**Kick-off: tracked bomb disposal robot**

Police and army disposal teams need a heavy remote vehicle that drives up to a suspect object, lifts or opens it, and keeps people away. The operator is out of sight and must see the way ahead, the way back and the work itself. We expect to sell 40 a year. This is a premium product: dependability counts for more than price, but 40 a year must carry all tooling.

**Transport and driving**
- Stowed with all its equipment: at most 1,600 mm long and 1,500 mm high, through an 800 mm opening, on a 500 kg tail lift.
- At least 2.5 km/h on the level.
- Stairs and ramps up to 40°.
- Tows 3,000 N.
- Three hours of mixed work on a 24 V system, charged from the teams' 24 V, 20 A chargers.

**Handling**
- Reaches 1,700 mm ahead of the tracks and 2,500 mm above the floor.
- Carries 20 kg at full reach, to every side.
- Grips objects up to 250 mm wide.
- Can push the gripper straight into a car or a gap without complicated steering.

**Equipment**
- Carries one certified disruptor, 44 mm across the barrel, aimed and ready.
- Carries three further tools, which it takes up and puts back with nobody near.
- Offers a mount for a lookout camera on a 28 mm post, at least 1,300 mm above the floor when in use.

**Safety and surroundings**
- A stop button or a lost radio link must stop all powered movement, and the arm must hold its load.
- Works outdoors in rain and mud, in air up to 50 °C.
- Teams replace worn running gear and batteries in their own workshops.

Processes and suppliers are open.

**Design reasoning**

**What the brief really loads**

Three cases size the robot. Towing asks 3,000 N from the tracks. A 40° stair asks 412 × 9.81 × sin 40° = 2,600 N at my estimated mass with all equipment. And 20 kg at full reach loads every arm joint and tries to tip the vehicle sideways, where it is narrowest.

**Weight low, between two tracks**

The hull is a welded aluminium box, 370 mm wide. Its 20 mm sides carry the running gear; the 5 mm belly is bent from one sheet. Laser cutting, bending and welding need no tooling worth naming at 40 a year.

Lithium batteries would save weight. I choose two sealed 12 V, 90 Ah lead-gel blocks on the belly because their 57 kg works for us: with the tread's outer edge 315 mm from the centre, they give 57 × 9.81 × 0.315 = 176 Nm against tipping sideways.

**A track that the team can mend**

A moulded rubber belt is quieter, but needs a large mould, and one tear scraps it. I use a duplex roller chain with 72 shoes a side. Each shoe comes off with two screws from outside. At 5,760 shoes a year, investment casting in stainless steel and a vulcanising mould for the rubber cleats should pay.

Each track has a 1,300 W gearmotor giving 230 Nm. On a sprocket of 146 mm radius, both pull 3,150 N. At 50 rpm, 48 teeth of 19.05 mm pitch give 2.7 km/h.

Two die springs press each idler forward with 2 × 84 × 17 = 2,860 N. Reversing at rated torque pushes back with about 2,700 N. At peak torque the idler yields, up to a stop after 10 mm.

Road wheels are turned from acetal, with aluminium hubs for the bearings. Heated from 20 to 60 °C in the sun, an acetal seat would outgrow its bearing by about 0.18 mm. In aluminium, the 0.035 mm press fit loses only 0.02 mm.

**An arm with its heavy drives at the shoulder**

The upper arm is 825 mm between axes. The obvious place for the elbow drive is the elbow, but reducer and motor weigh 12.9 kg, and there they would cost the shoulder 104 Nm. I put both drives beside the shoulder, one in each barrel of the turret, and lead a 16B chain through the arm to the elbow.

The chain's sprockets are equal, so the forearm keeps its attitude while the upper arm swings. The forearm's moment then goes through the chain into the turret, and the shoulder feels the payload as if it hung at the elbow.

The arm is two pocket-milled 6061 shells. They open the whole chain space for assembly, and their bearing seats need no boring after welding.

A fixed forearm just long enough for the 1,700 mm of reach would also stow within 1,600 mm. But pushing straight into a car would then take several joints at once. A sliding tube with 390 mm of travel does it with one.

**Joints that hold without power**

An efficient gear train with only a brake drops the load if the brake fails. Turret, shoulder, elbow and wrist pitch therefore each have a worm set of the same sizes, with a lead angle of 4.9°, and their motors have spring brakes as well. Alone, such a worm holds only while its friction exceeds tan 4.9° × cos 20° = 0.08, which grease and shaking can undercut. With its worm, the whole gear train wastes about half the power, which is acceptable here: 1,250 Nm at 8°/s is 175 W, from a 400 W motor. A cone clutch inside each wheel slips when the arm strikes something. The angle sensor sits on the link's side of it, so the position is not lost.

With the load 45 mm inside the fingertips:

- Shoulder: 20 × 9.81 × 0.825 = 162 Nm of 1,250. The rest has to carry the arm.
- Elbow: 20 × 9.81 × 1.305 = 256 Nm of 750, before the weight of forearm, wrist and hand.
- Wrist pitch: 20 × 9.81 × 0.445 = 87 Nm of 250. A planetary stage follows the worm here.
- Turret: on a 10° cross slope the payload asks 79 Nm of 350, and the arm's own weight comes on top. A four-point slewing ring, 290 mm across, takes the tilting moment.
- Slide: fully out, the payload presses the two acetal guides with about 1.3 and 1.5 kN. At a friction of 0.2 that is 570 N of the screw's 1,500; the weight of wrist and hand takes a further share.
- Wrist roll: a load 100 mm off centre asks 20 Nm of 50.
- Camera pan and tilt: 3 Nm each, for a head that needs under 1 Nm.

**Fingers that stay parallel**

Swinging jaws squeeze a round or soft package out forwards. Each finger therefore hangs on two parallel 160 mm links and opens to 300 mm between the pads. To grip, a roller screw pulls a crosshead back with 9,000 N, which gives at least 670 N at each finger before pin friction. Palm, links and fingers are milled from 7075, which keeps the end of the arm light.

The same fingers take up the tools. Each tool adapter has two coned pegs a side, which find their holes from 6 mm off centre. Powered tools carry their own batteries and obey a coded infrared link in the palm, so no electrical contacts have to meet. Three stations behind the turret hold them on slopes, with ball detents and hooked slots.

The ready disruptor lies clamped along the forearm. It and its controller are bought, certified units. A hand-raised mast at the rear takes the lookout camera.

**Wires through six moving joints**

A slip ring feeds the turret. A narrow link carrier crosses the shoulder, the wires pass loose through the 24 mm bore of the elbow shaft, and a loop follows the slide. They go through the hollow wrist shaft to a second slip ring, which lets the gripper roll endlessly.

The stop button lies in series with the main contactor's coil and a switch that the main board holds closed only while the link lives. When the contactor opens, every drive of the robot loses power and the spring brakes close. Cameras and radio stay on. Five cameras show front, rear, gripper, the disruptor's aim and an overview from the forearm.

**Building it and opening it again**

The hull is welded and coated, then gets its running gear, chains and shoes. Batteries and electronics follow, then the turret base and frame. The finished upper arm is lowered between the cheeks, and both reducers slide in from outside. Their clutches are set on the bench. Forearm, wrist, gripper, covers and equipment come last.

To change batteries, the team raises the arm, lifts the magazine off its four locked studs, slews the turret aside and opens the deck lid. The rear battery comes out first, then its rail, then the front one.

**Check against the brief**

- Stowed length and height: met, about 1,440 and 1,320 mm.
- 800 mm opening: met. The hub caps measure 685 mm; the left magazine tool makes it about 694.
- 500 kg: met by estimate, unless ballast is needed. The vehicle is specified at 375 kg, and full equipment brings it to about 412 kg; 60 kg of ballast would make it 472 kg, too near the limit to trust an estimate. To be weighed.
- Speed: met, 2.7 km/h.
- 40° stairs: the pull is enough at 412 kg; with 60 kg of ballast the stair would ask 2,980 N of the rated 3,150 N, before track losses. With the arm stowed over the rear the robot could tip backward, so above 35° the upper arm must be raised. The main board therefore carries a tilt sensor, zeroed on a level floor, and stops the climb short of that angle until the arm is up. A smooth 40° ramp also needs a ground friction of 0.84. To be tested.
- Towing 3,000 N: to be tested. Rated pull exceeds it by only 5% before track losses, though peak torque gives 4,100 N. If the losses take more than the 150 N left, a lasting tow needs stronger gearmotors. At 412 kg it also needs a ground friction of 0.74.
- Three hours: to be tested. The batteries hold 2,160 Wh nominal, and less at this rate. That is at most 720 W on average, against the 2 × 63 A × 24 V = 3,000 W that both tracks draw at rated torque and speed, so the work cycle must be worked out first.
- 24 V, 20 A charging: met, through a separately fused socket.
- Reach: met, 1,895 mm ahead and 2,845 mm up.
- 20 kg to every side: missed until the reserve against tipping is known. The drives bear the payload; whether they also bear the arm in its worst pose must be summed once it is weighed. Sideways at full reach little is left against tipping, so I allow it on level ground only. By the same sensor and those of the joints, the main board stops tracks, turret and arm before the robot tips, and then lets them move only the way back. The reserve on the level must be worked out with the weighed arm; if it is less than lifting machines need, steel ballast must go on the free belly under the turret. There 60 kg add 60 × 9.81 × 0.315 = 185 Nm, almost half of what the load, 2.01 m outside the tread, takes: 20 × 9.81 × 2.01 = 394 Nm. To the rear, the arm must pass above the magazine and the mast. To be tested.
- 250 mm grip: met, 300 mm.
- Straight push: met, 390 mm on one axis.
- Disruptor and three tools: carried. Remote exchange and firing loads are to be tested.
- Lookout camera: met, its mount rises to 1,430 mm. The mast stands in the arm's way, so the arm must be raised before the turret turns.
- Stop and holding: missed at wrist roll and jaws, which hold by one brake each. Each needs a second spring brake that can hold the load by itself, at the cost of a longer hand. Its length has to be worked out, and with it the reach, the loads on the joints, the stowed fit and the reserve against tipping. All else is provided in the circuit, the worms and the brakes; to be proved on every unit. Each worm and the slide's screw must also hold full load under shaking with its brake released; a joint that creeps needs a second brake too. A drill in the gripper has its own battery, so it must be tested that it stops when the infrared signal ends.
- Rain, mud and 50 °C: missed at the wheels' bearings. At 60 °C their press fit as drawn keeps 0.015 mm, but the loosest pairing of R7 bore and bearing starts at 0.014 mm and comes loose, so the bores must be tighter. The rest is to be tested. The hull's vents resist splashing, not wading.
- Workshop repair: met for shoes and batteries, and for the other running gear: the chain opens at a connecting link, wheels come off behind a cap and a clip, sprockets behind the hub screw. Changing batteries takes power to raise the arm and slew the turret. Flat ones lack it, and worn-out ones may take no charge, so a socket at the rear lets a 24 V workshop battery feed the drives behind the isolator, which stays off. The shoulder at rated torque draws 175 / 0.5 / 24 = 15 A and the electronics at most 7 A, through a 30 A fuse. The workshop battery's lead needs a 30 A fuse too. The isolator does not cut this feed, so the lead must be unplugged before anyone reaches into the hull; the worms and brakes then hold arm and turret.
- Cost: not costed. Quotes must show that 40 a year carry the tools for shoes and cleats. The milled arm and the many bought drives make it a premium machine.

The model below still lacks the second brakes, the tighter wheel bores and any ballast. It is not released until the brakes and bores are in and the tipping reserve and the joints' loads are settled.

design.py (build123d, millimetres) builds the pieces and their assembly, and ends with product, the parts list, where each made piece names the folder of its shop programs. Its other words: bodies: what moves as one, the first standing still; joins: how the copies of a body hold; joints: a tree, each at 0 in the pose drawn; stops: copies that meet at the end of a range; loops: pins that close a linkage; couples: gears, screws, belts and cables; rolls: how it runs on the floor; springs: their two ends; order: each copy with the way it comes from, and how far; show: about six seconds of the product at work; along: threaded on before the wire is fixed; yearly: how many are made in a year; spec: the ratings, loads, sizes and flows of such a product; drives: what moves each axis; tools: tool points with their payload; harnesses: wires and cables with their ends, holds and runs, cut to length. Part 1 of 8:

FILE: design.py
"""Heavy tracked bomb disposal robot with a six-axis arm. x right, y forward, z up; the origin lies under the turret."""

import math
from collections import defaultdict
from contextlib import contextmanager
from functools import cache, wraps
from typing import NamedTuple

from build123d import *


# Pose
ARM_LEAN = 75  # the upper arm leans back from upright
CLIMBING = {"shoulder": ARM_LEAN, "elbow": 30}  # the pose for stairs and slopes over 35 degrees: it brings the arm's weight forward
FOREARM_PITCH = 7  # above level
SLIDE_OUT, WRIST_DROP = 60, 22.5  # the hand lies along the upper arm
UNFOLDED = {"shoulder": ARM_LEAN, "elbow": ARM_LEAN - FOREARM_PITCH}  # upper arm upright, forearm level: slide and wrist have their whole ranges

# Materials and finishes
ALU, ALU_SHEET, ALU_HARD, ALU_TUBE = "aluminium 6061-T6", "aluminium 5052-H32", "aluminium 7075-T6", "aluminium 6063-T6"
STEEL, SHAFT_STEEL, STAINLESS, BRONZE, ACETAL = "structural steel S355", "alloy steel 42CrMo4", "stainless steel 304", "phosphor bronze", "acetal (POM)"
GEAR_STEEL = "case-hardening steel 16MnCr5"
BLUE, DARK, BLACK, GREY, SILVER = "#4d5f85 paint", "#414146 paint", "#26262a paint", "#85868b paint", "aluminium"
ZINC, OILED, PALE, BLACK_PLASTIC, RUBBER = "zinc steel", "blackened steel", "#a5a5a8 plastic", "#2c2c30 plastic", "#4a4a4e rubber"

# Standard parts; every screw and stud is set with medium thread locker, which also seals the holes that go through
LEAD_IN, BACKLASH = 0.5, 0.15
K5, N6, G6, F7, N7 = 0.01, 0.03, 0.02, 0.02, 0.02  # ISO 286 mean deviations: a bearing's shaft, a heavily loaded one, a sliding one, a running pin, a tight housing
CAP, BUTTON, SUNK, HEX, GRUB = "ISO4762", "ISO7380", "ISO10642", "ISO4017", "ISO4026"
SCREW_NAMES = {CAP: "Cap screw", BUTTON: "Button screw", SUNK: "Countersunk screw", HEX: "Hexagon bolt", GRUB: "Set screw"}
PITCH = {3: 0.5, 4: 0.7, 5: 0.8, 6: 1, 8: 1.25, 10: 1.5, 12: 1.75, 16: 2}
CLEARANCE = {3: 3.4, 4: 4.5, 5: 5.5, 6: 6.6, 8: 9, 10: 11, 12: 13.5, 16: 16.5}
CAP_HEAD = {3: 5.5, 4: 7, 5: 8.5, 6: 10, 8: 13, 10: 16, 12: 18}
CAP_KEY = {3: 2.5, 4: 3, 5: 4, 6: 5, 8: 6, 10: 8, 12: 10}
LOW_KEY = {3: 2, 4: 2.5, 5: 3, 6: 4, 8: 5, 10: 6, 12: 8}
BEARINGS = {  # bore, outside, width, kind
    "6204": (20, 47, 14, "BEARING"), "6802": (15, 24, 5, "BEARING"), "6805": (25, 37, 7, "BEARING"),
    "61812": (60, 78, 10, "sealed thin-section ball bearing"), "30202": (15, 35, 11.75, "taper roller bearing"),
    "ZKLN0832": (8, 32, 20, "sealed double-direction screw support ball bearing"), "71906": (30, 47, 9, "sealed angular-contact ball bearing"),
    "32906": (30, 47, 12, "taper roller bearing"), "32008": (40, 68, 19, "taper roller bearing"), "32907": (35, 55, 14, "taper roller bearing"),
    "32909": (45, 68, 15, "taper roller bearing"), "32912": (60, 85, 17, "taper roller bearing"),
}

# Hull
HULL_HALF, SIDE_T, BELLY_T, REAR_T = 185, 20, 5, 6
HULL_IN = HULL_HALF - SIDE_T
HULL_REAR, HULL_NOSE, BELLY_Z, REAR_FOOT = -750, 365, 100, 155
DECK_Z, DECK_T, DECK_HALF, DECK_FRONT = 380, 10, 207, 300
HULL_TOP = DECK_Z - DECK_T
BELLY_PATH = [(HULL_REAR + REAR_T, REAR_FOOT + 35), (HULL_REAR + REAR_T, REAR_FOOT - 5.5, 8),  # it laps the rear plate
              (-690, BELLY_Z, 8), (270, BELLY_Z, 8), (HULL_NOSE, 215, 8), (HULL_NOSE, 300, 8), (DECK_FRONT, HULL_TOP)]
FLOOR_Z = BELLY_Z + BELLY_T
HATCH = (-164, 164, -700, -177)
LID = (-182, 182, -722, -155)
LID_T, GASKET_T, GASKET_SET = 4, 3, 2  # the foam is squeezed by a third
BASE = (-202, 202, -150, 230)
BASE_T = 12
STUD_SPOTS = [(-105, -735), (105, -735), (-196, -393), (196, -393)]  # they carry the magazine
BATTERY = (307, 168, 211)  # BCI group 27
BATTERY_MID, BATTERY_GAP, TERMINAL_X, FUSE_H, FUSE_STUDS = -189, 16, 115, 16, [(0, -31), (-26, -31)]
VENT, VENT_SPOTS = (80, 22), [(-590, 268), (-330, 338)]  # a low inlet and a high outlet in each side: 16 cm2 each way, where EN 62485-2 asks 12
RAIL_SECTION, RAIL_Z = (15, 20), FLOOR_Z + 8
CLAMP_TOP = FLOOR_Z + BATTERY[2] + 6
LEDGE_Z, MOUNT_H, TRAY_T = 250, 10, 4
TRAY_Z = LEDGE_Z + MOUNT_H + TRAY_T
MOUNT_X, MOUNT_YS = 147, (-685, -415)
AMPLIFIER_SPOTS, FUSE_BOX_AT, CONTACTOR_AT, MAIN_BOARD_AT = [(-95, -505), (95, -505)], (0, -490), (95, -645), (-45, -648)
MAIN_BOARD, BOARD_T, BOARD_EDGE, SPACER_H = (110, 70), 1.6, 4.5, 6
CHARGE_AT, STOP_AT, ISOLATOR_AT, FIBRE_AT, MAST_SOCKET_AT, REAR_CAMERA_AT = (-143, 280), (-143, 338), (-88, 334), (-92, 280), (82, 325), (3, 322)
WORKSHOP_AT = (82, 272)
PANEL_NECK, ISOLATOR_D, ISOLATOR_STUDS = 22, 44, [(-11, -62), (11, -62)]
MAST_X, MAST_Y, MAST_SCREW_X, MAST_BRACKET_ZS = 160, -812, 17, (250, 350)

# Track: ISO 606 12B-2 chain with K1 lugs, a shoe screwed on every outer link
TRACK_X, TRACK_W, SHOES = 265, 110, 72
TRACK_OUT = TRACK_X - HULL_HALF
CHAIN_P, CHAIN_ROLLER, CHAIN_ROW, CHAIN_INNER, CHAIN_HALF, CHAIN_H = 19.05, 12.07, 19.46, 11.68, 21, 16
SHOE_L, SHOE_T, HORN_T, CLEAT_H = 35, 2.5, 3, 11.5
SHOE_IN, LUG_T, LUG_W, LUG_HOLE_X, LUG_END = 13.5, 1.8, 18, 28.8, 35.5  # ISO 606 K1
LUG_NUT = (10, 5)
HORN_IN = LUG_END + 1.2
SPROCKET_AT, SPROCKET_TEETH, RING_T = (-624, 175), 48, 10
SPROCKET_R = CHAIN_P / 2 / math.sin(math.pi / SPROCKET_TEETH)
HUB_KEYWAY = (12, 23.3)  # DIN 6885: its width, and its floor from the axis
RING_SEAT, RING_GAP = 200, CHAIN_ROW - RING_T
HUB_IN, HUB_END, HUB_FACE, DISC_T, CAP_OUT = 65, 108, 122, 4, 157.5  # outward from the hull's side
WHEEL_D, WHEEL_IN, WHEEL_OUT, WHEEL_RIM, WHEEL_Z = 172, 28, 132, 12, 100
WHEEL_BEARINGS, WHEEL_SEAT, CAP_RING_Z = (44, 102), 46.965, 123  # ISO 286 R7 in aluminium: still over 0.01 tight at 60 C
WHEEL_HUB_D, WHEEL_FLANGE = 58, (86, 4)
MOTOR_KEY, SPROCKET_KEY = ((0, -SIDE_T - 48), (0, -SIDE_T - 13), 10), ((0, HUB_IN + 9), (0, HUB_IN + 33), 12)  # DIN 6885
TRACK_MOTOR_IN = 65  # its axis from the inside of the hull
BEND_LIFT = 0.7  # the pins ride this much higher where flat shoes wrap a wheel
FRONT_WHEEL, REAR_WHEEL, IDLER_Z = (230, WHEEL_Z + BEND_LIFT), (-381, WHEEL_Z), 240
ROLLER_AT, ROLLER_D = (-214, 281), 100
SWING_PIVOTS = [(141, 155), (-75, 155)]
SWING_AXLE, SWING_TIP, SWING_ANCHOR, SWING_STOP = (-106, -55), (-58, 96), (-186, 27), (-53, -27.5)  # from the pivot
SWING_IN, SWING_OUT, SWING_LIFT, SWING_JOURNAL, SWING_BUSH_D, BUMP_STOP_D = 3, 18, 7, 30, 34, 22
SPRING_WIRE, SPRING_D, SPRING_Z, POST_NECK = 4, 22, SWING_OUT + 4, 12
POST_TOP = SPRING_Z + SPRING_WIRE / 2 + 0.3
AXLE_PLATE = (68, 54, 15)
GUIDE_Y, GUIDE_L, GUIDE_HALF, GUIDE_T, SLIDE_HALF, IDLER_IN, IDLER_OUT = 320, 155, 55, 27, 26, 6, 21
DIE_SPRING_L, DIE_SPRING_V, CROSSHEAD, IDLER_GIVE, IDLER_TAKE_UP = 72, 41, (94, 118), 10, 15

# Worm set with slip clutch, the same in turret, shoulder, elbow and wrist; z runs from the case's mounting face
WORM_MODULE, WORM_PITCH_D, WHEEL_TEETH, WORM_HALF = 2.5, 29, 32, 16.5
WORM_LEAD = math.pi * WORM_MODULE
WORM_CENTRES = (WORM_PITCH_D + WORM_MODULE * WHEEL_TEETH) / 2
WORM_JOURNAL, WORM_TANG, TANG_T, SHIM_T = 36, (40, 50), 6, 0.5
WORM_SHOULDER = WORM_JOURNAL - BEARINGS["30202"][2]
CLUTCH_Z, CLUTCH_END, CLUTCH_HEX, CLUTCH_SEAT, CLUTCH_FLATS, CONE_D, CONE_ANGLE = 5, 48, 22, 36, 33, 62, 20
WORM_Z, WHEEL_W, WHEEL_OUTSIDE, WHEEL_BACKLASH = 20.5, 20, 86, 0.2
WHEEL_FACES = (WORM_Z - WHEEL_W / 2, WORM_Z + WHEEL_W / 2)
PLATE_Z, PLATE_T, PLATE_D, THREAD_Z, SHAFT_END = WHEEL_FACES[1], 4, 72, 39, 41
# The clutch runs in the worm's grease. At a friction of 0.08 its cone and its plate slip at 8.8 N m for each kN; the nut is set against a torque gauge
CLUTCH_SPRINGS = {"turret": (4, 4.9, 1), "wrist": (4, 5.05, 1), "shoulder": (2, 3.8, 2), "elbow": (2, 4.15, 2)}  # thickness, set height, number in series
CASE_H, CASE_R, CASE_END, CASE_PILOT, CASE_LID_T, MOTOR_FACE, CASE_SUNK = 50, 58, 68, 60, 4, 80, 14.5
SERVO_SOCKETS = (75, 105)  # for the joint sensor and the bus, from the motor's face

# Turret
BASE_Z = DECK_Z + BASE_T
TURRET_Z, TURRET_FLOOR_T, TURRET_HALF, TURRET_REAR, TURRET_FRONT = 420, 12, 195, -180, 132
TURRET_FLOOR = TURRET_Z + TURRET_FLOOR_T
SHOULDER_AT, BARREL_R, ROOF_SLOPE, ROOF_REAR, EAVES_Z = (195, 670), 78, 5.5, -119, 618
CHEEK_IN, CHEEK_T, HOOD_T, PANEL_T = 60, 15, 2, 3
HOOD_SEAM_IN, HOOD_SEAM_W, HOOD_SEAM_DEEP = 25, 0.8, 0.3
CHEEK_OUT, PANEL_IN = CHEEK_IN + CHEEK_T, TURRET_HALF - PANEL_T
REDUCER_D, REDUCER_L, REDUCER_CIRCLE, REDUCER_RATIO, DRIVE_PLATE_T = 148, 88, 130, 25, 10
INPUT_CHAIN_P, INPUT_ROLLER, INPUT_CHAIN_H, INPUT_CHAIN_HALF, INPUT_TOOTH_T, INPUT_TEETH = 9.525, 6.35, 8.2, 6.75, 5, (40, 16)  # ISO 606 06B-1, over its pins
INPUT_RADII = [INPUT_CHAIN_P / 2 / math.sin(math.pi / teeth) for teeth in INPUT_TEETH]
INPUT_CENTRES, INPUT_Z, INPUT_TILT = 147.9, 19, 11  # 60 links, so far behind the reducer; chain and motor slope down to the rear
SLEW_D, SLEW_RACE, SLEW_MODULE, SLEW_TEETH, PINION_TEETH, PINION_HOUSING_T = 290, 242, 2, 100, 20, 25
PINION_ANGLE, PINION_FACES = 45, (-PINION_HOUSING_T - BASE_T - 26, -PINION_HOUSING_T - BASE_T - 2)
PINION_PILOT, PINION_BEARINGS, PINION_MOUTH, SEAL_LAND = 56, (-29.5, -12), -PINION_HOUSING_T - DRIVE_PLATE_T, 34.95
CORNER_BLOCK, CORNER_BLOCK_AT, FRONT_SOCKET_SPOTS = (24, 56, 22), (187, 192), [(-110, 530), (110, 530)]
WELL = (-88, 88, 457, 566)
WELL_BACK, CENTRE_COVER_Z = 82, 586
BOX_HALF = 85
BOX_PATH = [(TURRET_REAR - 2, 616), (TURRET_REAR - 2, 592, 2), (-283, 572, 2), (-283, 446, 2), (TURRET_REAR - 2, 440, 2), (TURRET_REAR - 2, 418)]
LEFT_ANTENNA_AT, RIGHT_ANTENNA_AT, CARRIER_AT = (-140, 618), (140, 634), (-42.5, 66)
RADIO_AT, TURRET_BUS_AT, TURRET_BUS_H, CENTRE_HOLE, TURRET_RING_H = (0, -140), (0, -68), 56, 40, 70

# Upper arm: x from the shoulder to the elbow, z to the robot's right
ARM_L, ARM_R, ARM_HALF, ARM_WALL, ARM_FLOOR, ARM_PAD, ARM_EDGE = 825, 75, 37.5, 7, 31.5, 21.5, 8
ARM_POST_XS, ARM_POST_Y = (150, 290, 430, 570, 700), 27
ARM_STRIP, ARM_STRIP_T, ARM_BUFFER_SPOTS = (130, ARM_L, 2, 26), 5, [(x, -16) for x in (250, 285, 320)]
ARM_COVER, ARM_COVER_HALF, ARM_COVER_H, ARM_COVER_T = (85, ARM_L + 52), 53, 8, 2
ELBOW_CHAIN_P, ELBOW_ROLLER, ELBOW_CHAIN_H, ELBOW_TEETH, TOOTH_HALF = 25.4, 15.88, 21, 13, 8  # ISO 606 16B-1
ELBOW_SPROCKET_R = ELBOW_CHAIN_P / 2 / math.sin(math.pi / ELBOW_TEETH)
TURNBUCKLE_X, TURNBUCKLE_L = ARM_L / 2 - 2 * ELBOW_CHAIN_P, 5 * ELBOW_CHAIN_P  # behind a service window
ELBOW_DOWEL_D, ELBOW_DOWEL_SPOTS = 10, [(-58, 0), (58, 0)]
SHELL_SLEEVE, SHELL_SLEEVE_SPOTS = (12, 10), [(ARM_POST_XS[0], -ARM_POST_Y), (ARM_POST_XS[-1], ARM_POST_Y)]
ELBOW_PIN_D, ELBOW_PIN_L = 8.28, 36.1  # ISO 606 16B-1
COLLAR_END, COLLAR_BEARINGS, COLLAR_TOP = 1 - CHEEK_IN, (-53, -34), -20  # it ends with the bearing's cup, 2 short of the chain's pins
ELBOW_SEAL = (80, 99, 8.5)  # the groove for a V-ring V-80A, which is fitted 9 wide
ARM_SEAM_XS = (400, 590, 760)
CHAIN_HATCH, CHAIN_HATCH_H, CHAIN_WINDOW = (55, ARM_STRIP[0] - 1, -18, 26), 14, (74, 110, 0, 14)
ELBOW_HEX, ELBOW_BORE, SPROCKET_END, ELBOW_NUT, ARM_SOCKET_AT = 36, 24, 9.7, (24, 29), (98, -25)

# Forearm: x forward from the elbow, y up, z to the robot's right
FORE_RIGHT, FORE_OPEN, FORE_LEFT, FORE_WALL = -48, -130, -136, 9
FORE_NOSE, FORE_BOTTOM, FORE_DECK, FORE_TOP, FORE_REAR = 400, -80, 54, 160, -275
FORE_OUTLINE = [(-200, FORE_BOTTOM, 6), (FORE_NOSE, FORE_BOTTOM), (FORE_NOSE, FORE_DECK), (140, FORE_DECK, 10), (75, FORE_TOP, 4), (FORE_REAR, FORE_TOP, 4), (FORE_REAR, 55, 6)]
CHANNEL_FLOOR, HUMP_FLOOR = -63, -54
TUBE_Y, TUBE_Z, TUBE_H, TUBE_W, TUBE_WALL, TUBE_ENDS, SLIDE_TRAVEL = -15, -96, 99, 59, 3.5, (-150, 410), 390
TUBE_SKIM, TUBE_PLAY, WIPER_SEAT = 0.5, 0.6, 1.7  # milled off each face of the extrusion; left in its raw bore, and shimmed out at the wrist
GUIDE_FRAME_L, PLUG_T, NOSE_T = 25, 6, 3
LEAD_Y, LEAD_PITCH, SUPPORT_X, PULLEY_X, PULLEY_D = -38, 4, (-187, -162), (-202, -189), 25  # Tr20x4
SLIDE_MOTOR_AT, TUBE_INLET_AT, TUBE_TIE_X = (108.8, -82), (-20, -114), -55
NODE_BOARD, NODE_BOARD_AT, CONTROLLER_AT = (92, 68), (12, 106), (-242, 103)
HEAD_X, HEAD_Z = -140, -156
BARREL_AT, CLAMP_XS, CLAMP_T = (15, -208), (60, 270), 20

# Wrist
WRIST_AT, WRIST_FACE, WRIST_RIGHT, WRIST_OPEN, WRIST_FRONT, TENON_X = (470, -46), -73, -65, -122, 524, 365
WRIST_WORM = (WRIST_AT[1] + WORM_CENTRES, WRIST_FACE - WORM_Z)
HAND_LEFT, WRIST_CAP_D, WRIST_BORE = 56, 110, 10
PLANET_MODULE, SUN_TEETH, PLANET_TEETH, PLANETS, PLANET_BACKLASH = 1.25, 24, 22, 4, 0.08  # a planetary stage behind the worm set, z as there
RING_TEETH = SUN_TEETH + 2 * PLANET_TEETH
PLANET_CIRCLE, PLANET_PIN_D, PLANET_STUB_D = PLANET_MODULE * (SUN_TEETH + PLANET_TEETH), 10, 9.5
SUN_FACES, RING_FACES, CARRIER_FACES, CARRIER_HEX = (60, 73), (WRIST_FACE - WRIST_OPEN, 73), (73.2, 81), 19  # the hob runs out behind the sun
WRIST_BEARINGS, WRIST_JOURNAL, SUN_BUSHES = (WRIST_FACE - WRIST_RIGHT, 84), 22, (6, 28)
WRIST_TOP = WRIST_BEARINGS[1] + BEARINGS["71906"][2]
WRIST_CABLE_AT, WRIST_CABLE_SLOPE, SENSOR_CABLE_Y = (388, -19), 26, 18
WRIST_COVER_R, WRIST_COVER_Y, WRIST_COVER_Z, WRIST_COVER_T = 38, 27, -194, 2.5
WRIST_LID_FACE, WRIST_SHAFT_ENDS = CARRIER_FACES[1] + 5, (WRIST_FACE + HAND_LEFT - 3, WRIST_TOP + 6.5)

# Hand and gripper: x forward from the wrist, y to the left, z up
HAND_RIGHT, HAND_HALF, HAND_TAIL, HAND_SEAM, HAND_FRONT, REBATE_L = -92, 52, -128, -40, 125, 12
BULKHEAD_X, GEAR_X, ROLL_BEARINGS = (14, 20), (24, 38), (44, 112)
ROLL_MODULE, ROLL_TEETH, ROLL_PINION_TEETH = 1.5, 54, 18
ROLL_HEX, ROLL_PINION_X = 10, (GEAR_X[0] - 1, GEAR_X[1] + 1.5)
ROLL_MOTOR_AT = (-ROLL_MODULE * (ROLL_TEETH + ROLL_PINION_TEETH) / 2, 0)
NOSE_END, SPINDLE_FLANGE, PALM_X, PALM_WALL, PALM_FRONT = 135, 137, 147, 20, 292
JAW_MOTOR_X, JAW_MOTOR_L, THRUST_X, JAW_LEAD, JAW_NUT_D, SLIDE_BLOCK = 129, 76, (143, 163), 2, 24, (14, 11)
LINK_HALF, PALM_T, FORK_HALF, LINK_L, LINK_W = 15, 8, 9, 160, 24
PIN_D, CRANK_PIN_D = 10, 8
PALM_IN = LINK_HALF + 0.2
PALM_OUT = PALM_IN + PALM_T
OUTER_PIVOT, INNER_PIVOT, FINGER_TIP, JAW_FACE, PAD_T, JAW_OPENING = (175, 86), (200, 48), 490, 28, 3, 300
TAIL_L, TAIL_ANGLE = 28, -113  # the inner links' cranks
JAW_ANGLES = [math.degrees(math.asin((half - JAW_FACE) / LINK_L)) for half in (0, JAW_OPENING / 2)]
FINGER_ROOT = INNER_PIVOT[0] + LINK_L + 24
PEG_D, PEG_L, PEG_PITCH = 13, 13, 22
PEG_HOLES = [(FINGER_ROOT + 40 + k * PEG_PITCH, 0) for k in (0, 1)]  # the camera then clears the longest tool by 14
CAMERA_CABLE_AT, SENDER_CABLE_X, LINK_HEAD = (0, 20), 258, (14, 10)
GRIPPER_CAMERA_BACK = 192
CAMERA_CABLE_D, CAMERA_PLUG_X, CAMERA_PLUG_ZS = 6, 184, (PALM_OUT + 20, PALM_OUT + 44)

# Overview head: x right, y forward, z up from the forearm's top
BRACKET_H, NECK_Z, YOKE_Z, YOKE_FLOOR, TILT_Z = 50, 80, 102, 157, 234
PAN_BEARINGS = (55, 89)
BRACKET_HALF, BRACKET_FACE, PLUNGER_PITCH = 31, -25, 38
POST_BAR_HALF, POST_BAR_D, POST_BAR_Z = 15, 56, 30  # a cross bar on the post lies in the bracket's slot and takes both pins
YOKE_HALF, YOKE_GAP, YOKE_R, YOKE_POCKET, YOKE_COVER_T = 63, 42, 29, 48.5, 2
CAMERA_D, CAMERA_ENDS, LAMP_SPOTS, LAMP_D = 82, (-56, 60), [(-21, 58), (21, 58)], 41
YOKE_CAP_D = 48
HEAD_BOARD, HEAD_ROOM = (68, 40), 150

# Disruptor holder, in the forearm's coordinates
BARREL_D, BARREL_ENDS, ROD_D, ROD_SPOTS, SIGHT_Y = 44, (-185, 640), 12, [(30, 22), (-30, -22)], 76

# Tool magazine: three stations that look at the turret's axis
MAGAZINE_Z, MAGAZINE_T, LOCK_H = 386, 8, 34
MAGAZINE_TOP = MAGAZINE_Z + MAGAZINE_T
STATION_ANGLES, STATION_REACH, FRAME_IN, FRAME_T = (-21, 0, 21), (590, 718), 32, 8
SEAT_AT, SEAT_SLOPE = (654, 588), 45  # middle of the slope that a tool lies on: from the turret's axis, and above the floor
ADAPTER_HALF, ADAPTER_H, TOOL_AXIS, DETENT_D = 60, 44, 80, 8
KEEL_H, KEEL_LEAD_IN, PEG_Z, RECEIVER_CABLE_Y, TIE_SECTION, TIE_AT = 20, 4, 26, 45, (15, 60), (-603, 555)
DETENT_AT, HOOK_PIN_AT, HOOK_L = (0, -11), (44, -11), 14  # up the slope and square to it

# Mast
MAST_TUBE, MAST_WALL, MAST_ENDS, MAST_INNER, MAST_INNER_WALL, MAST_TOP = 60, 4, (190, 995), 50, 3, 1030
MAST_TRAVEL, MAST_HEIGHTS, GAS_SPRING_ZS, LOCK_STROKE = 400, 3, (215, 705), 5
LINK_PITCH, LINK_H, LINK_WIDE, LINK_BEND, CARRIER_LEGS = 25, 18, 34, 45, (11, 19)  # the cable carrier's links, and how many hang from tube and head
LINK_PINS, INNER_PLATE = [(0, 0), (LINK_PITCH, 0)], (12, 14.4)
CARRIER_X, CARRIER_Y = MAST_X - 8, MAST_Y - MAST_TUBE / 2 - LINK_WIDE / 2 - 1
CARRIER_ENDS = [(CARRIER_X, MAST_TOP - 10 - (CARRIER_LEGS[1] - CARRIER_LEGS[0]) * LINK_PITCH),
                (CARRIER_X + LINK_PITCH / math.tan(math.radians(LINK_BEND / 2)), MAST_TOP - 10)]

# Shoulder carrier: narrow links between arm and left cheek. It arches over the turret when the arm is raised
ARCH_WIDE, ARCH_PLATE, ARCH_BEND, ARCH_LIMITS, ARCH_LEG, ARCH_RISE = 20, (6, 7.9), 30, (-12, 48), 10, 8
ARCH_X, ARCH_START, ARCH_FOOT = -(ARM_HALF + CHEEK_IN) / 2, (20, 626), LINK_H / 2 + 6


# ---------------------------------------------------------------- Sketches

def polar(radius, angle, about=(0, 0)):
    return about[0] + radius * math.cos(math.radians(angle)), about[1] + radius * math.sin(math.radians(angle))


def circle_of(across, count, start=0, about=(0, 0)):
    return [polar(across / 2, start + 360 * k / count, about) for k in range(count)]


def grid(us, vs):
    return [(u, v) for u in us for v in vs]


def outline(*corners, r=0):
    """A polygon through (u, v) or (u, v, radius); r rounds the corners that name no radius."""
    spots, ends = [Vector(*c[:2]) for c in corners], []
    for k, here in enumerate(spots):
        radius = corners[k][2] if len(corners[k]) > 2 else r
        back, on = (spots[k - 1] - here).normalized(), (spots[(k + 1) % len(spots)] - here).normalized()
        half = math.radians(back.get_angle(on)) / 2
        crown = here + (back + on).normalized() * (radius / math.sin(half) - radius) if radius else None
        ends.append((here + back * (radius / math.tan(half)), crown, here + on * (radius / math.tan(half))))
    edges = []
    for k, (start, crown, end) in enumerate(ends):
        if (start - ends[k - 1][2]).length > 1e-6:
            edges.append(Edge.make_line(ends[k - 1][2], start))
        if crown is not None:
            edges.append(Edge.make_three_point_arc(start, crown, end))
    with BuildSketch() as sketch:
        add(Face(Wire(edges)))
    return sketch.sketch


def rect(u0, u1, v0, v1, r=0):
    return outline((u0, v0), (u1, v0), (u1, v1), (u0, v1), r=r)


def disc(across, *spots):
    with BuildSketch() as sketch:
        with Locations(*(spots or [(0, 0)])):
            Circle(across / 2)
    return sketch.sketch


def hexagon(flats, r=0):
    return outline(*circle_of(flats / math.cos(math.pi / 6), 6), r=r)


def slot(start, end, width):
    with BuildSketch() as sketch:
        SlotCenterPoint((Vector(*start) + Vector(*end)) / 2, end, width)
    return sketch.sketch


def flatted(across, flat, at=(0, 0)):
    """A D shape whose flat lies at v = flat above its centre."""
    with BuildSketch() as sketch:
        with Locations(at):
            Circle(across / 2)
        split(bisect_by=Plane.XZ.offset(-at[1] - flat))
    return sketch.sketch


def folded(path, thick):
    """The section of a bent sheet that lies left of path; each bend is (u, v, inner radius)."""
    spots = [Vector(*p[:2]) for p in path]
    lefts = [Vector(0, 0, 1).cross((b - a).normalized()) for a, b in zip(spots, spots[1:])]
    near, far = [], []
    for point, spot, before, after in zip(path, spots, [lefts[0], *lefts], [*lefts, lefts[-1]]):
        other = spot + (before + after) * (thick / (1 + before.dot(after)))
        radii = (point[2] + thick, point[2]) if len(point) > 2 else (0, 0)
        radii = radii if before.cross(after).Z > 0 else radii[::-1]
        near.append((spot.X, spot.Y, radii[0]))
        far.append((other.X, other.Y, radii[1]))
    return outline(*near, *far[::-1])


def sprocket(teeth, pitch, roller, tip, start=0):
    """Teeth for a roller chain, tip high above the pitch circle, with a gap at the angle start."""
    radius, seat, flank = pitch / 2 / math.sin(math.pi / teeth), roller / 2 + 0.15, math.radians(25)
    mouth, corners = seat / math.cos(flank) + tip * math.tan(flank), []
    for k in range(teeth):
        angle = start + 360 * k / teeth
        rim = polar(radius + tip, angle)
        corners += [polar(mouth, angle - 90, rim), (*polar(radius - seat / math.sin(flank), angle), seat), polar(mouth, angle + 90, rim)]
    return outline(*corners)


def involute(module, teeth, start=0, backlash=BACKLASH, tip=1, root=1.25):
    """Gear teeth of 20 degrees, with a tooth at the angle start."""
    pitch = module * teeth / 2
    base, top, foot = pitch * math.cos(math.radians(20)), pitch + tip * module, pitch - root * module
    roll = lambda r: math.tan(math.acos(min(base / r, 1))) - math.acos(min(base / r, 1))
    half = lambda r: math.degrees((math.pi * module / 2 - backlash) / 2 / pitch + roll(pitch) - roll(r))
    low, edges = max(base, foot), []
    for k in range(teeth):
        angle, step = start + 360 * k / teeth, 360 / teeth
        for side in (-1, 1):
            edges.append(Edge.make_three_point_arc(*(polar(r, angle + side * half(r)) for r in (low, pitch, top))))
            if low > foot:
                edges.append(Edge.make_line(*(polar(r, angle + side * half(r)) for r in (foot, low))))
        edges.append(Edge.make_three_point_arc(*(polar(top, angle + a) for a in (-half(top), 0, half(top)))))
        edges.append(Edge.make_three_point_arc(*(polar(foot, angle + a) for a in (half(foot), step / 2, step - half(foot)))))
    with BuildSketch() as sketch:
        add(Face(Wire.combine(edges)[0]))
    return sketch.sketch


# ---------------------------------------------------------------- Features of the piece being built

WAYS = {"+x": (1, 0, 0), "-x": (-1, 0, 0), "+y": (0, 1, 0), "-y": (0, -1, 0), "+z": (0, 0, 1), "-z": (0, 0, -1)}
PIECES, THREADS, BUILDING = {}, defaultdict(list), []


def point(axis, u, v, w):
    """Sketches across x read (y, z), across y (x, z), across z (x, y); w runs along the axis."""
    return Vector({"x": (w, u, v), "y": (u, w, v), "z": (u, v, w)}[axis])


def facing(way, at, w):
    """The place at (u, v, w) whose z points that way."""
    return Plane(point(way[1], *at, w), x_dir=point(way[1], 1, 0, 0), z_dir=WAYS[way]).location


def pad(sketch, start, end, axis="z", mode=Mode.ADD):
    """Extrudes the sketch from start to end along the axis."""
    plane = {"x": Plane.YZ.offset(start), "y": Plane.XZ.offset(-start), "z": Plane.XY.offset(start)}[axis]
    extrude(sketch.moved(plane.location), amount=abs(end - start), dir=point(axis, 0, 0, math.copysign(1, end - start)), mode=mode)


def pocket(sketch, start, end, axis="z"):
    pad(sketch, start, end, axis, Mode.SUBTRACT)


def spun(profile, places, mode=Mode.ADD):
    """Revolves a profile of (diameter, height) or (diameter, height, radius) at each place."""
    section = outline(*((d / 2, *rest) for d, *rest in profile)).moved(Plane.XZ.location)
    body = revolve(section.faces(), Axis.Z, mode=Mode.PRIVATE).solid()
    add([body.moved(place) for place in places], mode=mode)


def turned(*profile, axis="z", at=(0, 0), edge=LEAD_IN, mode=Mode.ADD):
    """Revolves a closed profile of (diameter, place along the axis), and chamfers its square outer corners."""
    spots, corners = [Vector(p[0] / 2, p[1]) for p in profile], []
    sense = sum(a.cross(b).Z for a, b in zip(spots, spots[1:] + spots[:1]))
    for k, here in enumerate(spots):
        back, on = spots[k - 1] - here, spots[(k + 1) % len(spots)] - here
        square = here.X and abs(back.dot(on)) < 1e-6 and on.cross(back).Z * sense > 0 and len(profile[k]) == 2
        if edge and square and min(back.length, on.length) >= 3 * edge:
            corners += [(2 * p.X, p.Y) for p in (here + back.normalized() * edge, here + on.normalized() * edge)]
        else:
            corners.append(profile[k])
    spun(corners, [facing("+" + axis, at, 0)], mode)


def stepped(start, *steps, bore=0, **where):
    """A turned piece from start: each step is (diameter, where it ends)."""
    profile = [(bore, start)]
    for across, end in steps:
        profile += [(across, profile[-1][1]), (across, end)]
    turned(*profile, (bore, steps[-1][1]), **where)


def seat(across, mouth, floor, axis="z", at=(0, 0)):
    """A bore with a lead-in chamfer at its mouth."""
    deep, way = abs(mouth - floor), ("+" if mouth > floor else "-") + axis
    spun([(0, 0), (across + 2 * LEAD_IN, 0), (across, -LEAD_IN), (across, -deep), (0, -deep)], [facing(way, at, mouth)], Mode.SUBTRACT)


def thread(d, start, end, axis="z", at=(0, 0), male=True, pitch=None):
    THREADS[BUILDING[-1]].append({"male": male, "d": d, "pitch": pitch or PITCH[d], "from": list(point(axis, *at, start)), "to": list(point(axis, *at, end))})


def tapped_through(d, spots, start, end, axis="z", pitch=None):
    pocket(disc(d, *spots), start, end, axis)
    for spot in spots:
        thread(d, start, end, axis, spot, False, pitch)


def threads_at(d, places, deep, pitch=None):
    for place in places:
        THREADS[BUILDING[-1]].append({"male": False, "d": d, "pitch": pitch or PITCH[d], "from": list(place.position), "to": list((place * Pos(0, 0, -deep)).position)})


def tapped_at(d, places, deep, pitch=None):
    """Threads through a slanted wall."""
    spun([(0, 0), (d, 0), (d, -deep), (0, -deep)], places, Mode.SUBTRACT)
    threads_at(d, places, deep, pitch)


class Screws(NamedTuple):
    """A pattern of screws: their heads bear at level and look toward way; they pass grip before their thread holds."""
    kind: str
    d: int
    length: int
    grip: float
    way: str
    level: float
    spots: list

    def title(self):
        """Enters the screw in the parts list."""
        size = f"M{self.d}x{self.length}"
        title = f"{SCREW_NAMES[self.kind]} {size}"
        PIECES[title] = {"bought": f"{self.kind} {size}"}
        return title

    def places(self):
        return [facing(self.way, spot, self.level) for spot in self.spots]

    def below(self, depth):
        return self.level - depth if self.way[0] == "+" else self.level + depth

    def shifted(self, u=0, v=0, w=0):
        return self._replace(level=self.level + w, spots=[(a + u, b + v) for a, b in self.spots])


def clearance_holes(screws, sunk=0):
    """Holes through the grip, countersunk if the head asks for it, or counterbored sunk deep."""
    hole, head = CLEARANCE[screws.d], CAP_HEAD[screws.d] + 1
    if screws.kind == SUNK:
        rim = 2.24 * screws.d + 0.05
        mouth = [(0, sunk), (rim + 2 * sunk, sunk), (hole, (hole - rim) / 2)]
    else:
        mouth = [(0, sunk), (head, sunk), (head, 0), (hole, 0)] if sunk else [(0, 0), (hole, 0)]
    spun([*mouth, (hole, -screws.grip), (0, -screws.grip)], screws.places(), Mode.SUBTRACT)


def tapped_holes(screws, through=0):
    """Threads under the grip: through a wall of that thickness, or blind with the tap drill three pitches deeper."""
    d, pitch, axis = screws.d, PITCH[screws.d], screws.way[1]
    if through:
        return tapped_through(d, screws.spots, screws.below(screws.grip), screws.below(screws.grip + through), axis)
    full, core = screws.length + 2 * pitch, d - pitch
    drilled = full + 3 * pitch
    spun([(0, -screws.grip), (d, -screws.grip), (d, -full), (core, -full), (core, -drilled), (0, -drilled - 0.3 * core)], screws.places(), Mode.SUBTRACT)
    for spot in screws.spots:
        thread(d, screws.below(screws.grip), screws.below(full), axis, spot, False)


def listed(title, entry):
    """Enters a piece in the parts list under its title, and builds it once."""
    def enter(maker):
        @cache
        @wraps(maker)
        def build():
            BUILDING.append(title)
            shape = maker()
            if THREADS[BUILDING.pop()]:
                entry["threads"] = THREADS[title]
            return shape
        if "bought" not in entry:
            entry["folder"] = maker.__name__.removeprefix("make_")
        build.title, PIECES[title] = title, entry
        return build
    return enter


def made(title, material, finish, **more):
    return listed(title, {"material": material, "finish": finish, **more})


def bought(title, name, finish="steel", **more):
    return listed(title, {"bought": name, "finish": finish, **more})


# ---------------------------------------------------------------- The bench: copies, bodies, joins and their order

PLACES, BODIES, STEPS = defaultdict(list), defaultdict(list), [[]]
JOINS, JOINTS, COUPLES, STOPS, LOOPS, SPRINGS, DRIVES, HARNESSES = [], [], [], [], [], [], [], []
HERE = Location()


class Bench(NamedTuple):
    """Puts copies on one body, in the coordinates of a frame."""
    body: str
    frame: Location = HERE

    def at(self, *spot):
        return [round(v, 4) for v in (self.frame * Pos(*spot)).position]

    def way(self, way):
        return [round(v, 6) for v in (self.frame * Pos(*WAYS.get(way, way))).position - self.frame.position]

    def on(self, body):
        return Bench(body, self.frame)

    def moved(self, place):
        return Bench(self.body, self.frame * place)

    def copy(self, piece, place=HERE):
        title = piece if isinstance(piece, str) else piece.title
        PLACES[title].append(self.frame * place)
        BODIES[self.body].append(f"{title}-{len(PLACES[title])}")
        return BODIES[self.body][-1]

    def step(self, copies, way=None, travel=120, path=None, **more):
        if path:
            more["path"] = [self.way(move) for move in path]
        STEPS[-1].append({"put": copies, **({"from": self.way(way), "travel": travel} if way else {}), **more})
        return copies

    def put(self, piece, way=None, place=HERE, **how):
        return self.step([self.copy(piece, place)], way, **how)[0]

    def put_all(self, piece, way, places, **how):
        return self.step([self.copy(piece, place) for place in places], way, **how)

    def screw(self, screws, path=None):
        return self.put_all(screws.title(), None if path else screws.way, screws.places(), travel=screws.length + 5, path=path)

    def panel(self, piece, nut, place, wall, *onward):
        """A part whose neck passes the wall, with its nut behind; onward: the rest of the nut's way out."""
        copy = self.moved(place).put(piece, "+z", travel=40)
        self.put(nut, place=place * Pos(0, 0, -wall), path=[tuple(place.z_axis.direction * -20), *onward])
        return copy

    def bearing(self, size, place, way, inner, outer, **how):
        """Both rings in one step, on the bodies inner and outer."""
        bore, outside, width, kind = BEARINGS[size]
        name = f"{kind} {size}" + ("" if kind == "BEARING" else f", {bore} x {outside} x {width}")
        rings = {f"Bearing {size} inner ring": inner, f"Bearing {size} outer ring": outer}
        PIECES.update({title: {"bought": name, "material": "bearing steel 100Cr6"} for title in rings})
        return self.step([self.on(body).copy(title, place) for title, body in rings.items()], way, **how)

    @contextmanager
    def aside(self, name, way=None, **how):
        """What is put within is built as a group, which then comes from that way."""
        STEPS.append([])
        yield
        steps = STEPS.pop()
        STEPS[-1].append({"group": name, "steps": steps})
        self.step(["@" + name], way, **how)

    def joint(self, name, way="+z", spot=(0, 0, 0), kind="hinge", body=None, **more):
        """A joint on this body; gives the bench of the body that it moves."""
        JOINTS.append({"name": name, "type": kind, "on": self.body, "moves": body or name, "at": self.at(*spot), "axis": self.way(way), **more})
        return self.on(body or name)


def drive(joint, motor, rated, peak, speed, brake=True, **more):
    DRIVES.append({"joint": joint, "by": motor, "rated": rated, "peak": peak, "speed": speed, "brake": brake, **more})


def couple(follows, leader, between, **how):
    COUPLES.append({"follows": follows, "drive": leader, "between": between, **how})


def join(how, first, *others):
    JOINS.extend([first, other, how] for other in others)
    return first


# ---------------------------------------------------------------- Frames, paths and screw patterns

def flank(side, y=0, z=0):
    """On the hull's side: x forward, z outward."""
    return Plane((side * HULL_HALF, y, z), x_dir=(0, 1, 0), z_dir=(side, 0, 0)).location


def track_legs(idler_y):
    """The pitch line as (centre, radius, start angle, end angle, links on the arc, links on the straight after it)."""
    wrap = WHEEL_D / 2 - SHOE_IN
    wheels = [(SPROCKET_AT, SPROCKET_R), (REAR_WHEEL, wrap), (FRONT_WHEEL, wrap + BEND_LIFT), ((idler_y, IDLER_Z), wrap + BEND_LIFT)]
    leaves, legs = [], []
    for (a, ra), (b, rb) in zip(wheels, wheels[1:] + wheels[:1]):
        span = math.dist(a, b)
        leaves.append((math.degrees(math.atan2(b[1] - a[1], b[0] - a[0]) - math.acos((ra - rb) / span)), math.sqrt(span ** 2 - (ra - rb) ** 2)))
    for k, (centre, radius) in enumerate(wheels):
        start, sweep = leaves[k - 1][0], (leaves[k][0] - leaves[k - 1][0]) % 360
        legs.append((centre, radius, start, start + sweep, sweep / math.degrees(2 * math.asin(CHAIN_P / 2 / radius)), leaves[k][1] / CHAIN_P))
    return legs


def taut_idler():
    """Where the idler stands when the chain is taut."""
    y = HULL_NOSE
    for _ in range(20):
        y += (2 * SHOES - sum(leg[4] + leg[5] for leg in track_legs(y))) * CHAIN_P / 2
    return y


def track_pin(links):
    for centre, radius, start, end, curved, straight in track_legs(IDLER_Y):
        if links <= curved:
            return Vector(polar(radius, start + (end - start) * links / curved, centre))
        if links <= curved + straight + 1e-6:
            return Vector(polar((links - curved) * CHAIN_P, end + 90, polar(radius, end, centre)))
        links -= curved + straight


def shoe_place(number):
    """Midway between the shoe's two pins, z outward."""
    a, b = track_pin(2 * number), track_pin(2 * number + 1)
    return Plane((0, (a.X + b.X) / 2, (a.Y + b.Y) / 2), x_dir=(1, 0, 0), z_dir=(0, b.Y - a.Y, a.X - b.X)).location


def board_holes(size):
    return grid(*((BOARD_EDGE - s / 2, s / 2 - BOARD_EDGE) for s in size))


def carried(screws, places):
    return screws._replace(spots=[tuple((place * Pos(*spot)).position)[:2] for place in places for spot in screws.spots])


IDLER_Y = taut_idler()
SHOE_PLACES = [shoe_place(k) for k in range(SHOES)]
SHOE_PINS = [(-CHAIN_P / 2, 0), (CHAIN_P / 2, 0)]
SHOE_SCREWS = Screws(BUTTON, 6, 10, SHOE_T + LUG_T, "+z", SHOE_IN + SHOE_T, grid((-LUG_HOLE_X, LUG_HOLE_X), (0,)))
SPROCKET_PHASE = track_legs(IDLER_Y)[0][2]
LID_SCREWS = Screws(SUNK, 4, 12, LID_T + GASKET_SET, "+z", DECK_Z + GASKET_SET + LID_T, grid((-173, 173), (-690, -522, -354, -186)) + grid((0,), (-711, -166)))
BASE_SCREWS = Screws(HEX, 8, 20, BASE_T, "+z", DECK_Z + BASE_T, grid((-163, 163), (-132, -17, 98)) + grid((-163, -55, 55, 163), (213,)))
BATTERY_SCREWS = Screws(CAP, 8, 200, CLAMP_TOP - RAIL_Z - RAIL_SECTION[1], "+z", CLAMP_TOP, grid((-60, 60), (BATTERY_MID,)))
POST_SCREW = Screws(HEX, 6, 12, 3, "+z", 3, [(0, 0)])
TERMINAL_BOLTS = Screws(HEX, 8, 10, POST_SCREW.grip, "+y", POST_SCREW.grip, ISOLATOR_STUDS)
VENT_SCREWS = Screws(BUTTON, 4, 12, 3, "+z", 3, circle_of(VENT[0] + 20, 2))
TRAY_SCREWS = Screws(CAP, 4, 8, TRAY_T, "+z", TRAY_Z, grid((-MOUNT_X, MOUNT_X), MOUNT_YS))
UNIT_SCREWS = Screws(CAP, 4, 8, 4, "+z", 4, [(-32, 0), (32, 0)])  # the feet of amplifiers, fuse box and contactor
REAR_CAMERA_SCREWS = Screws(CAP, 4, 12, 4, "-y", HULL_REAR - 4, grid((-52, 52), (0,))).shifted(*REAR_CAMERA_AT)
ISOLATOR_SCREWS = Screws(BUTTON, 4, 10, 4, "-y", HULL_REAR - 4, grid((-21, 21), (-21, 21))).shifted(*ISOLATOR_AT)
MAST_FOOT_SCREWS = Screws(CAP, 8, 20, REAR_T, "+y", HULL_REAR + REAR_T, grid((MAST_X - 44, MAST_X - MAST_SCREW_X), (0,)))
DRIVE_SCREWS = Screws(CAP, 8, 45, 10 + SIDE_T, "+z", 10, circle_of(106, 6))
RING_SCREWS = Screws(CAP, 8, 30, RING_T + RING_GAP, "+z", TRACK_OUT + RING_GAP / 2 + RING_T, circle_of(228, 5))
HUB_SCREW = Screws(CAP, 12, 30, 7, "+z", HUB_END + 6, [(0, 0)])
HUB_CAP_SCREWS = Screws(CAP, 8, 20, DISC_T + 3, "+z", HUB_FACE + DISC_T + 3, circle_of(180, 3))
GUIDE_SCREWS = Screws(CAP, 8, 30, GUIDE_T - 9, "+z", GUIDE_T - 9, grid((*range(14 - GUIDE_L, -90, 25), -42), (-DIE_SPRING_V, DIE_SPRING_V)))
GUIDE_STOP_SCREW = Screws(SUNK, 6, 40, GUIDE_T, "+z", GUIDE_T, [(-100, 0)])
TENSION_BOLTS = Screws(HEX, 10, 60, IDLER_TAKE_UP + 5, "+x", CROSSHEAD[1] + IDLER_TAKE_UP + 5, grid((-DIE_SPRING_V, DIE_SPRING_V), ((IDLER_IN + IDLER_OUT) / 2,)))
WHEEL_HUB_SCREWS = Screws(SUNK, 5, 20, WHEEL_FLANGE[1], "-z", WHEEL_IN, circle_of(72, 4))
ANCHOR_BOLT, LEVER_BOLT = (Screws(HEX, 8, length, POST_TOP + 2 - root, "+z", POST_TOP + 2, [(0, 0)]) for length, root in ((45, 0), (20, SWING_OUT)))
AXLE_SCREWS = Screws(CAP, 8, 30, AXLE_PLATE[2], "+z", AXLE_PLATE[2], grid((-23, 23), (-17, 17)))


def hood_path(inset):
    """The turret's side view, from under the shoulder barrel over the roof and down the back."""
    (y, z), radius, slope = SHOULDER_AT, BARREL_R - inset, math.radians(ROOF_SLOPE)
    roof = lambda at: z + radius / math.cos(slope) + (at - y) * math.tan(slope)
    return [(y + radius, z - radius, radius), (y + radius, roof(y + radius), radius), (ROOF_REAR + inset * 0.7, roof(ROOF_REAR + inset * 0.7), 5),
            (TURRET_REAR + min(inset, HOOD_T), EAVES_Z - inset, 5)]


PINION_AT = polar(SLEW_MODULE * (SLEW_TEETH - PINION_TEETH) / 2, PINION_ANGLE)
SLEW_DRIVE = Plane((*PINION_AT, DECK_Z - PINION_HOUSING_T), x_dir=(-1, 0, 0), z_dir=(0, 0, -1)).location
HOOD_PATH = [(TURRET_FRONT, SHOULDER_AT[1] - BARREL_R), *((y, z, r - HOOD_T) for y, z, r in hood_path(0)), (TURRET_REAR, TURRET_Z)]
WELL_PATH = [(WELL[0] - PANEL_T, TURRET_FRONT - PANEL_T), (WELL[0] - PANEL_T, WELL_BACK, 4), (WELL[1] + PANEL_T, WELL_BACK, 4), (WELL[1] + PANEL_T, TURRET_FRONT - PANEL_T)]
CENTRE_COVER_PATH = [(-CHEEK_IN, CENTRE_COVER_Z + 24), (-CHEEK_IN, CENTRE_COVER_Z, 2), (CHEEK_IN, CENTRE_COVER_Z, 2), (CHEEK_IN, CENTRE_COVER_Z + 24)]
CASE_SCREWS = Screws(CAP, 6, 70, CASE_H - CASE_SUNK + PINION_HOUSING_T, "+z", CASE_H - CASE_SUNK, [polar(51, angle) for angle in (0, 180, 225, 315)])
CASE_LID_SCREWS = Screws(BUTTON, 4, 10, CASE_LID_T, "+z", CASE_H + CASE_LID_T, [polar(51, angle) for angle in (22, 158, 270)] + [(0, 68)])
FLANGE_SCREWS = Screws(CAP, 4, 12, 4.5, "+z", CASE_END + 4.5, circle_of(41.6, 4, 45))
MOTOR_SCREWS = Screws(CAP, 5, 20, 8, "+z", MOTOR_FACE + 8, circle_of(70, 4, 45))  # servo flange 60
COUPLING_SCREW = Screws(GRUB, 4, 8, 0, "-x", -TANG_T / 2 - 8, [(0, sum(WORM_TANG) / 2)])
GREASE_PLUG = COUPLING_SCREW._replace(kind=BUTTON, d=5, length=6, level=-WORM_Z)  # the key for the coupling goes in here too
MAGNET_SCREW = Screws(HEX, 8, 16, 1, "+z", SHAFT_END + 1, [(0, 0)])
SENSOR_SCREWS = Screws(CAP, 3, 8, 4, "+z", CASE_LID_SCREWS.level + 4, circle_of(36, 2))
REDUCER_SCREWS = Screws(CAP, 10, 90, 76, "+z", 76 - REDUCER_L, circle_of(REDUCER_CIRCLE, 8, 22.5))
DRIVE_PLATE_SCREWS = Screws(BUTTON, 6, 20, DRIVE_PLATE_T, "+z", DRIVE_PLATE_T, circle_of(88, 6))
INPUT_SCREWS = Screws(BUTTON, 6, 12, INPUT_TOOTH_T, "+z", INPUT_Z + INPUT_TOOTH_T / 2, circle_of(42, 6))
TURRET_RING_SCREWS = Screws(CAP, 4, 10, 4, "+z", TURRET_FLOOR + 4, circle_of(64, 4, 45))
SLEW_SCREWS = Screws(CAP, 8, 25, 14, "+z", BASE_Z + 14, circle_of(268, 12, 15))
CORNER_SCREWS = Screws(CAP, 6, 25, 16, "+z", BASE_Z + 16, grid((0,), (-17, 17)))
CORNER_SPOTS = [(side * CORNER_BLOCK_AT[0], CORNER_BLOCK_AT[1]) for side in (-1, 1)]
FLOOR_SCREWS = Screws(CAP, 8, 25, TURRET_FLOOR_T, "+z", TURRET_FLOOR, [polar(111, half + angle) for half in (0, 180) for angle in (-72, -36, -12, 12, 36, 72)])
CHEEK_SCREWS = Screws(SUNK, 8, 35, TURRET_FLOOR_T, "-z", TURRET_Z, grid((CHEEK_IN + CHEEK_T / 2,), (-155, -110, -35, 25, 60)))
PANEL_SCREWS = Screws(BUTTON, 5, 12, PANEL_T, "+x", TURRET_HALF, [(42, 450), (-60, 450), (-166, 470), (-166, 585), (-110, 704), (0, 714), (95, 724)])
COVER_SCREWS = Screws(BUTTON, 4, 10, HOOD_T, "-x", CHEEK_IN - HOOD_T, grid((-90, 100), (CENTRE_COVER_Z + 16,)))
CHEEK_XS = (-CHEEK_IN - CHEEK_T / 2, CHEEK_IN + CHEEK_T / 2)

FRONT_SCREWS = Screws(BUTTON, 5, 12, PANEL_T, "+y", TURRET_FRONT, grid((-170, 0, 170), (TURRET_Z + 6,)))
FRONT_TOP_SCREWS = FRONT_SCREWS._replace(spots=grid(CHEEK_XS, (582,)))
FRONT_BLANKING_SCREWS = Screws(BUTTON, 3, 6, 0, "+y", TURRET_FRONT, grid((165, 180), (490, 530)))  # they close the holes for an accessory
BOX_SCREWS = Screws(BUTTON, 5, 12, 2 * HOOD_T, "-y", TURRET_REAR - HOOD_T, grid(CHEEK_XS, (TURRET_Z + 6,)))
BOX_TOP_SCREWS = BOX_SCREWS._replace(spots=grid(CHEEK_XS, (605,)))
FRONT_CAMERA_SCREWS = Screws(CAP, 3, 20, 16, "+y", WELL_BACK + PANEL_T + 16, grid((-73, 73), (531,)))

ELBOW_AT = polar(ARM_L, 90 + ARM_LEAN, SHOULDER_AT)
ARM_FRAME = Plane((0, *SHOULDER_AT), x_dir=(0, *polar(1, 90 + ARM_LEAN)), z_dir=(1, 0, 0)).location
FORE_FRAME = Plane((0, *ELBOW_AT), x_dir=(0, *polar(1, FOREARM_PITCH)), z_dir=(1, 0, 0)).location
WRIST_DRIVE = Plane((*WRIST_AT, WRIST_FACE), x_dir=(-1, 0, 0), z_dir=(0, 0, -1)).location
SOCKET_SLOPE = Vector(FORE_OUTLINE[4][:2]) - Vector(FORE_OUTLINE[3][:2])
SOCKET_FACE = Plane(FORE_OUTLINE[3][:2], x_dir=SOCKET_SLOPE, z_dir=(SOCKET_SLOPE.Y, -SOCKET_SLOPE.X, 0)).location
FORE_SOCKETS = [SOCKET_FACE * Pos(*spot) for spot in ((72, -72), (72, -106), (38, -90))]
FORE_LAMP, REAR_SOCKET = SOCKET_FACE * Pos(100, -90), facing("-x", (118, -92), FORE_REAR)
SHELL_SCREWS = Screws(CAP, 8, 45, 28, "+z", 28, grid(ARM_POST_XS, (-ARM_POST_Y, ARM_POST_Y)))
SHOULDER_SCREWS = Screws(CAP, 12, 20, 7, "+z", ARM_HALF + 7, circle_of(120, 8, 22.5))
COLLAR_SCREWS = Screws(CAP, 8, 25, 11, "-z", -ARM_HALF - 11, circle_of(120, 6, 30))
ARM_COVER_SCREWS = Screws(BUTTON, 4, 8, ARM_COVER_T, "+z", ARM_HALF + ARM_COVER_T, grid(range(135, ARM_L, 65), (-44, 44))
                          + grid((ARM_COVER[0] + 9,), (-44, 0, 44)) + grid((ARM_L + 15,), (-44, 44)) + grid((ARM_L + 43,), (-16, 16)))
ARM_STRIP_SCREWS = Screws(SUNK, 4, 12, ARM_STRIP_T, "-y", -ARM_R - ARM_STRIP_T, grid(range(ARM_STRIP[0] + 15, ARM_STRIP[1], 200), (sum(ARM_STRIP[2:]) / 2,)))
ARM_STRIP_PATH = [(ARM_STRIP[0], ARM_R), (ARM_L + ARM_R, ARM_R, ARM_R), (ARM_L + ARM_R, -ARM_R, ARM_R), (ARM_STRIP[0], -ARM_R)]
REAR_STRIP_SCREWS = ARM_STRIP_SCREWS._replace(way="+y", level=-ARM_STRIP_SCREWS.level)
CHAIN_HATCH_SCREWS = Screws(BUTTON, 4, 20, CHAIN_HATCH_H, "-y", -ARM_R - CHAIN_HATCH_H, grid((CHAIN_HATCH[0] + 7, CHAIN_HATCH[1] - 7), (CHAIN_HATCH[2] + 7, CHAIN_HATCH[3] - 7)))
ARCH_END = polar(LINK_PITCH / math.tan(math.radians(ARCH_BEND / 2)), 90 - ARCH_RISE, ARCH_START)
ARCH_FOOT_SCREWS = Screws(CAP, 4, 30, ARCH_START[1] - ARCH_FOOT - CENTRE_COVER_Z, "-z", CENTRE_COVER_Z, grid((ARCH_X,), (ARCH_START[0] + 13, ARCH_START[0] + 23)))
ARCH_EAR_SCREWS = Screws(CAP, 4, 10, 4, "+z", ARM_HALF + ARCH_X + 4, circle_of(29, 2, 90, (LINK_PITCH / 2, 0)))
ARCH_FRAMES = [Plane((ARCH_X, *end), x_dir=(0, way, 0), z_dir=(-1, 0, 0)).location for end, way in ((ARCH_START, -1), (ARCH_END, 1))]  # at the first and the last pin
ARM_SOCKET = facing("-z", ARM_SOCKET_AT, -ARM_HALF) * Rot(0, 0, ARM_LEAN)  # its outlet looks at the carrier
ELBOW_SCREWS = Screws(CAP, 8, 16, 6.5, "-z", FORE_RIGHT - 6.5, circle_of(78, 8, 22.5))
FORE_LID_SCREWS = Screws(SUNK, 4, 16, FORE_OPEN - FORE_LEFT, "-z", FORE_LEFT, grid((-185, -75, 35, 145, 255, 365), (FORE_BOTTOM + FORE_WALL / 2,))
                         + grid((160, 255, 365), (FORE_DECK - FORE_WALL / 2,)) + grid((-260, -100, 55), (FORE_TOP - FORE_WALL / 2,)) + [(FORE_REAR + FORE_WALL / 2, 62)])
NOSE_SCREWS = Screws(BUTTON, 4, 16, 2 * NOSE_T, "+x", FORE_NOSE + 2 * NOSE_T, grid((FORE_BOTTOM + FORE_WALL / 2, FORE_DECK - FORE_WALL / 2), (-124, -62)))
PLUG_SCREWS = Screws(SUNK, 5, 20, 3.5 + TUBE_WALL, "-z", FORE_OPEN + 1, grid((TUBE_ENDS[0] + GUIDE_FRAME_L / 2,), (-5, 18)))
NUT_SCREWS = Screws(SUNK, 5, 16, PLUG_T, "-x", SUPPORT_X[1], grid((LEAD_Y - 15, LEAD_Y + 15), (TUBE_Z - 18, TUBE_Z + 18)))
SUPPORT_SCREWS = Screws(CAP, 6, 55, CHANNEL_FLOOR - TUBE_Z + 8, "-z", TUBE_Z - 8, grid((sum(SUPPORT_X) / 2,), (LEAD_Y - 23, LEAD_Y + 23)))
BRACKET_SCREWS = Screws(SUNK, 5, 16, FORE_RIGHT - HUMP_FLOOR, "+z", FORE_RIGHT, grid((SUPPORT_X[0] + 5,), (SLIDE_MOTOR_AT[0] - 27, SLIDE_MOTOR_AT[0] + 27)))
SLIDE_MOTOR_SCREWS = Screws(BUTTON, 5, 16, 10, "-x", SUPPORT_X[0], circle_of(40, 4, 45, SLIDE_MOTOR_AT))
PULLEY_SCREW = Screws(GRUB, 4, 6, 0, "+z", 10, [(sum(PULLEY_X) / 2, 0)])
SLIDE_STOP_SCREWS = Screws(BUTTON, 8, 14, 0, "-y", FORE_BOTTOM, grid((TUBE_ENDS[0] + GUIDE_FRAME_L + SLIDE_TRAVEL + 4,), (TUBE_Z - 14, TUBE_Z + 14)))
ACCESSORY_SCREWS = Screws(CAP, 8, 10, 0, "+y", FORE_DECK, grid((335,), (-118, -69)))
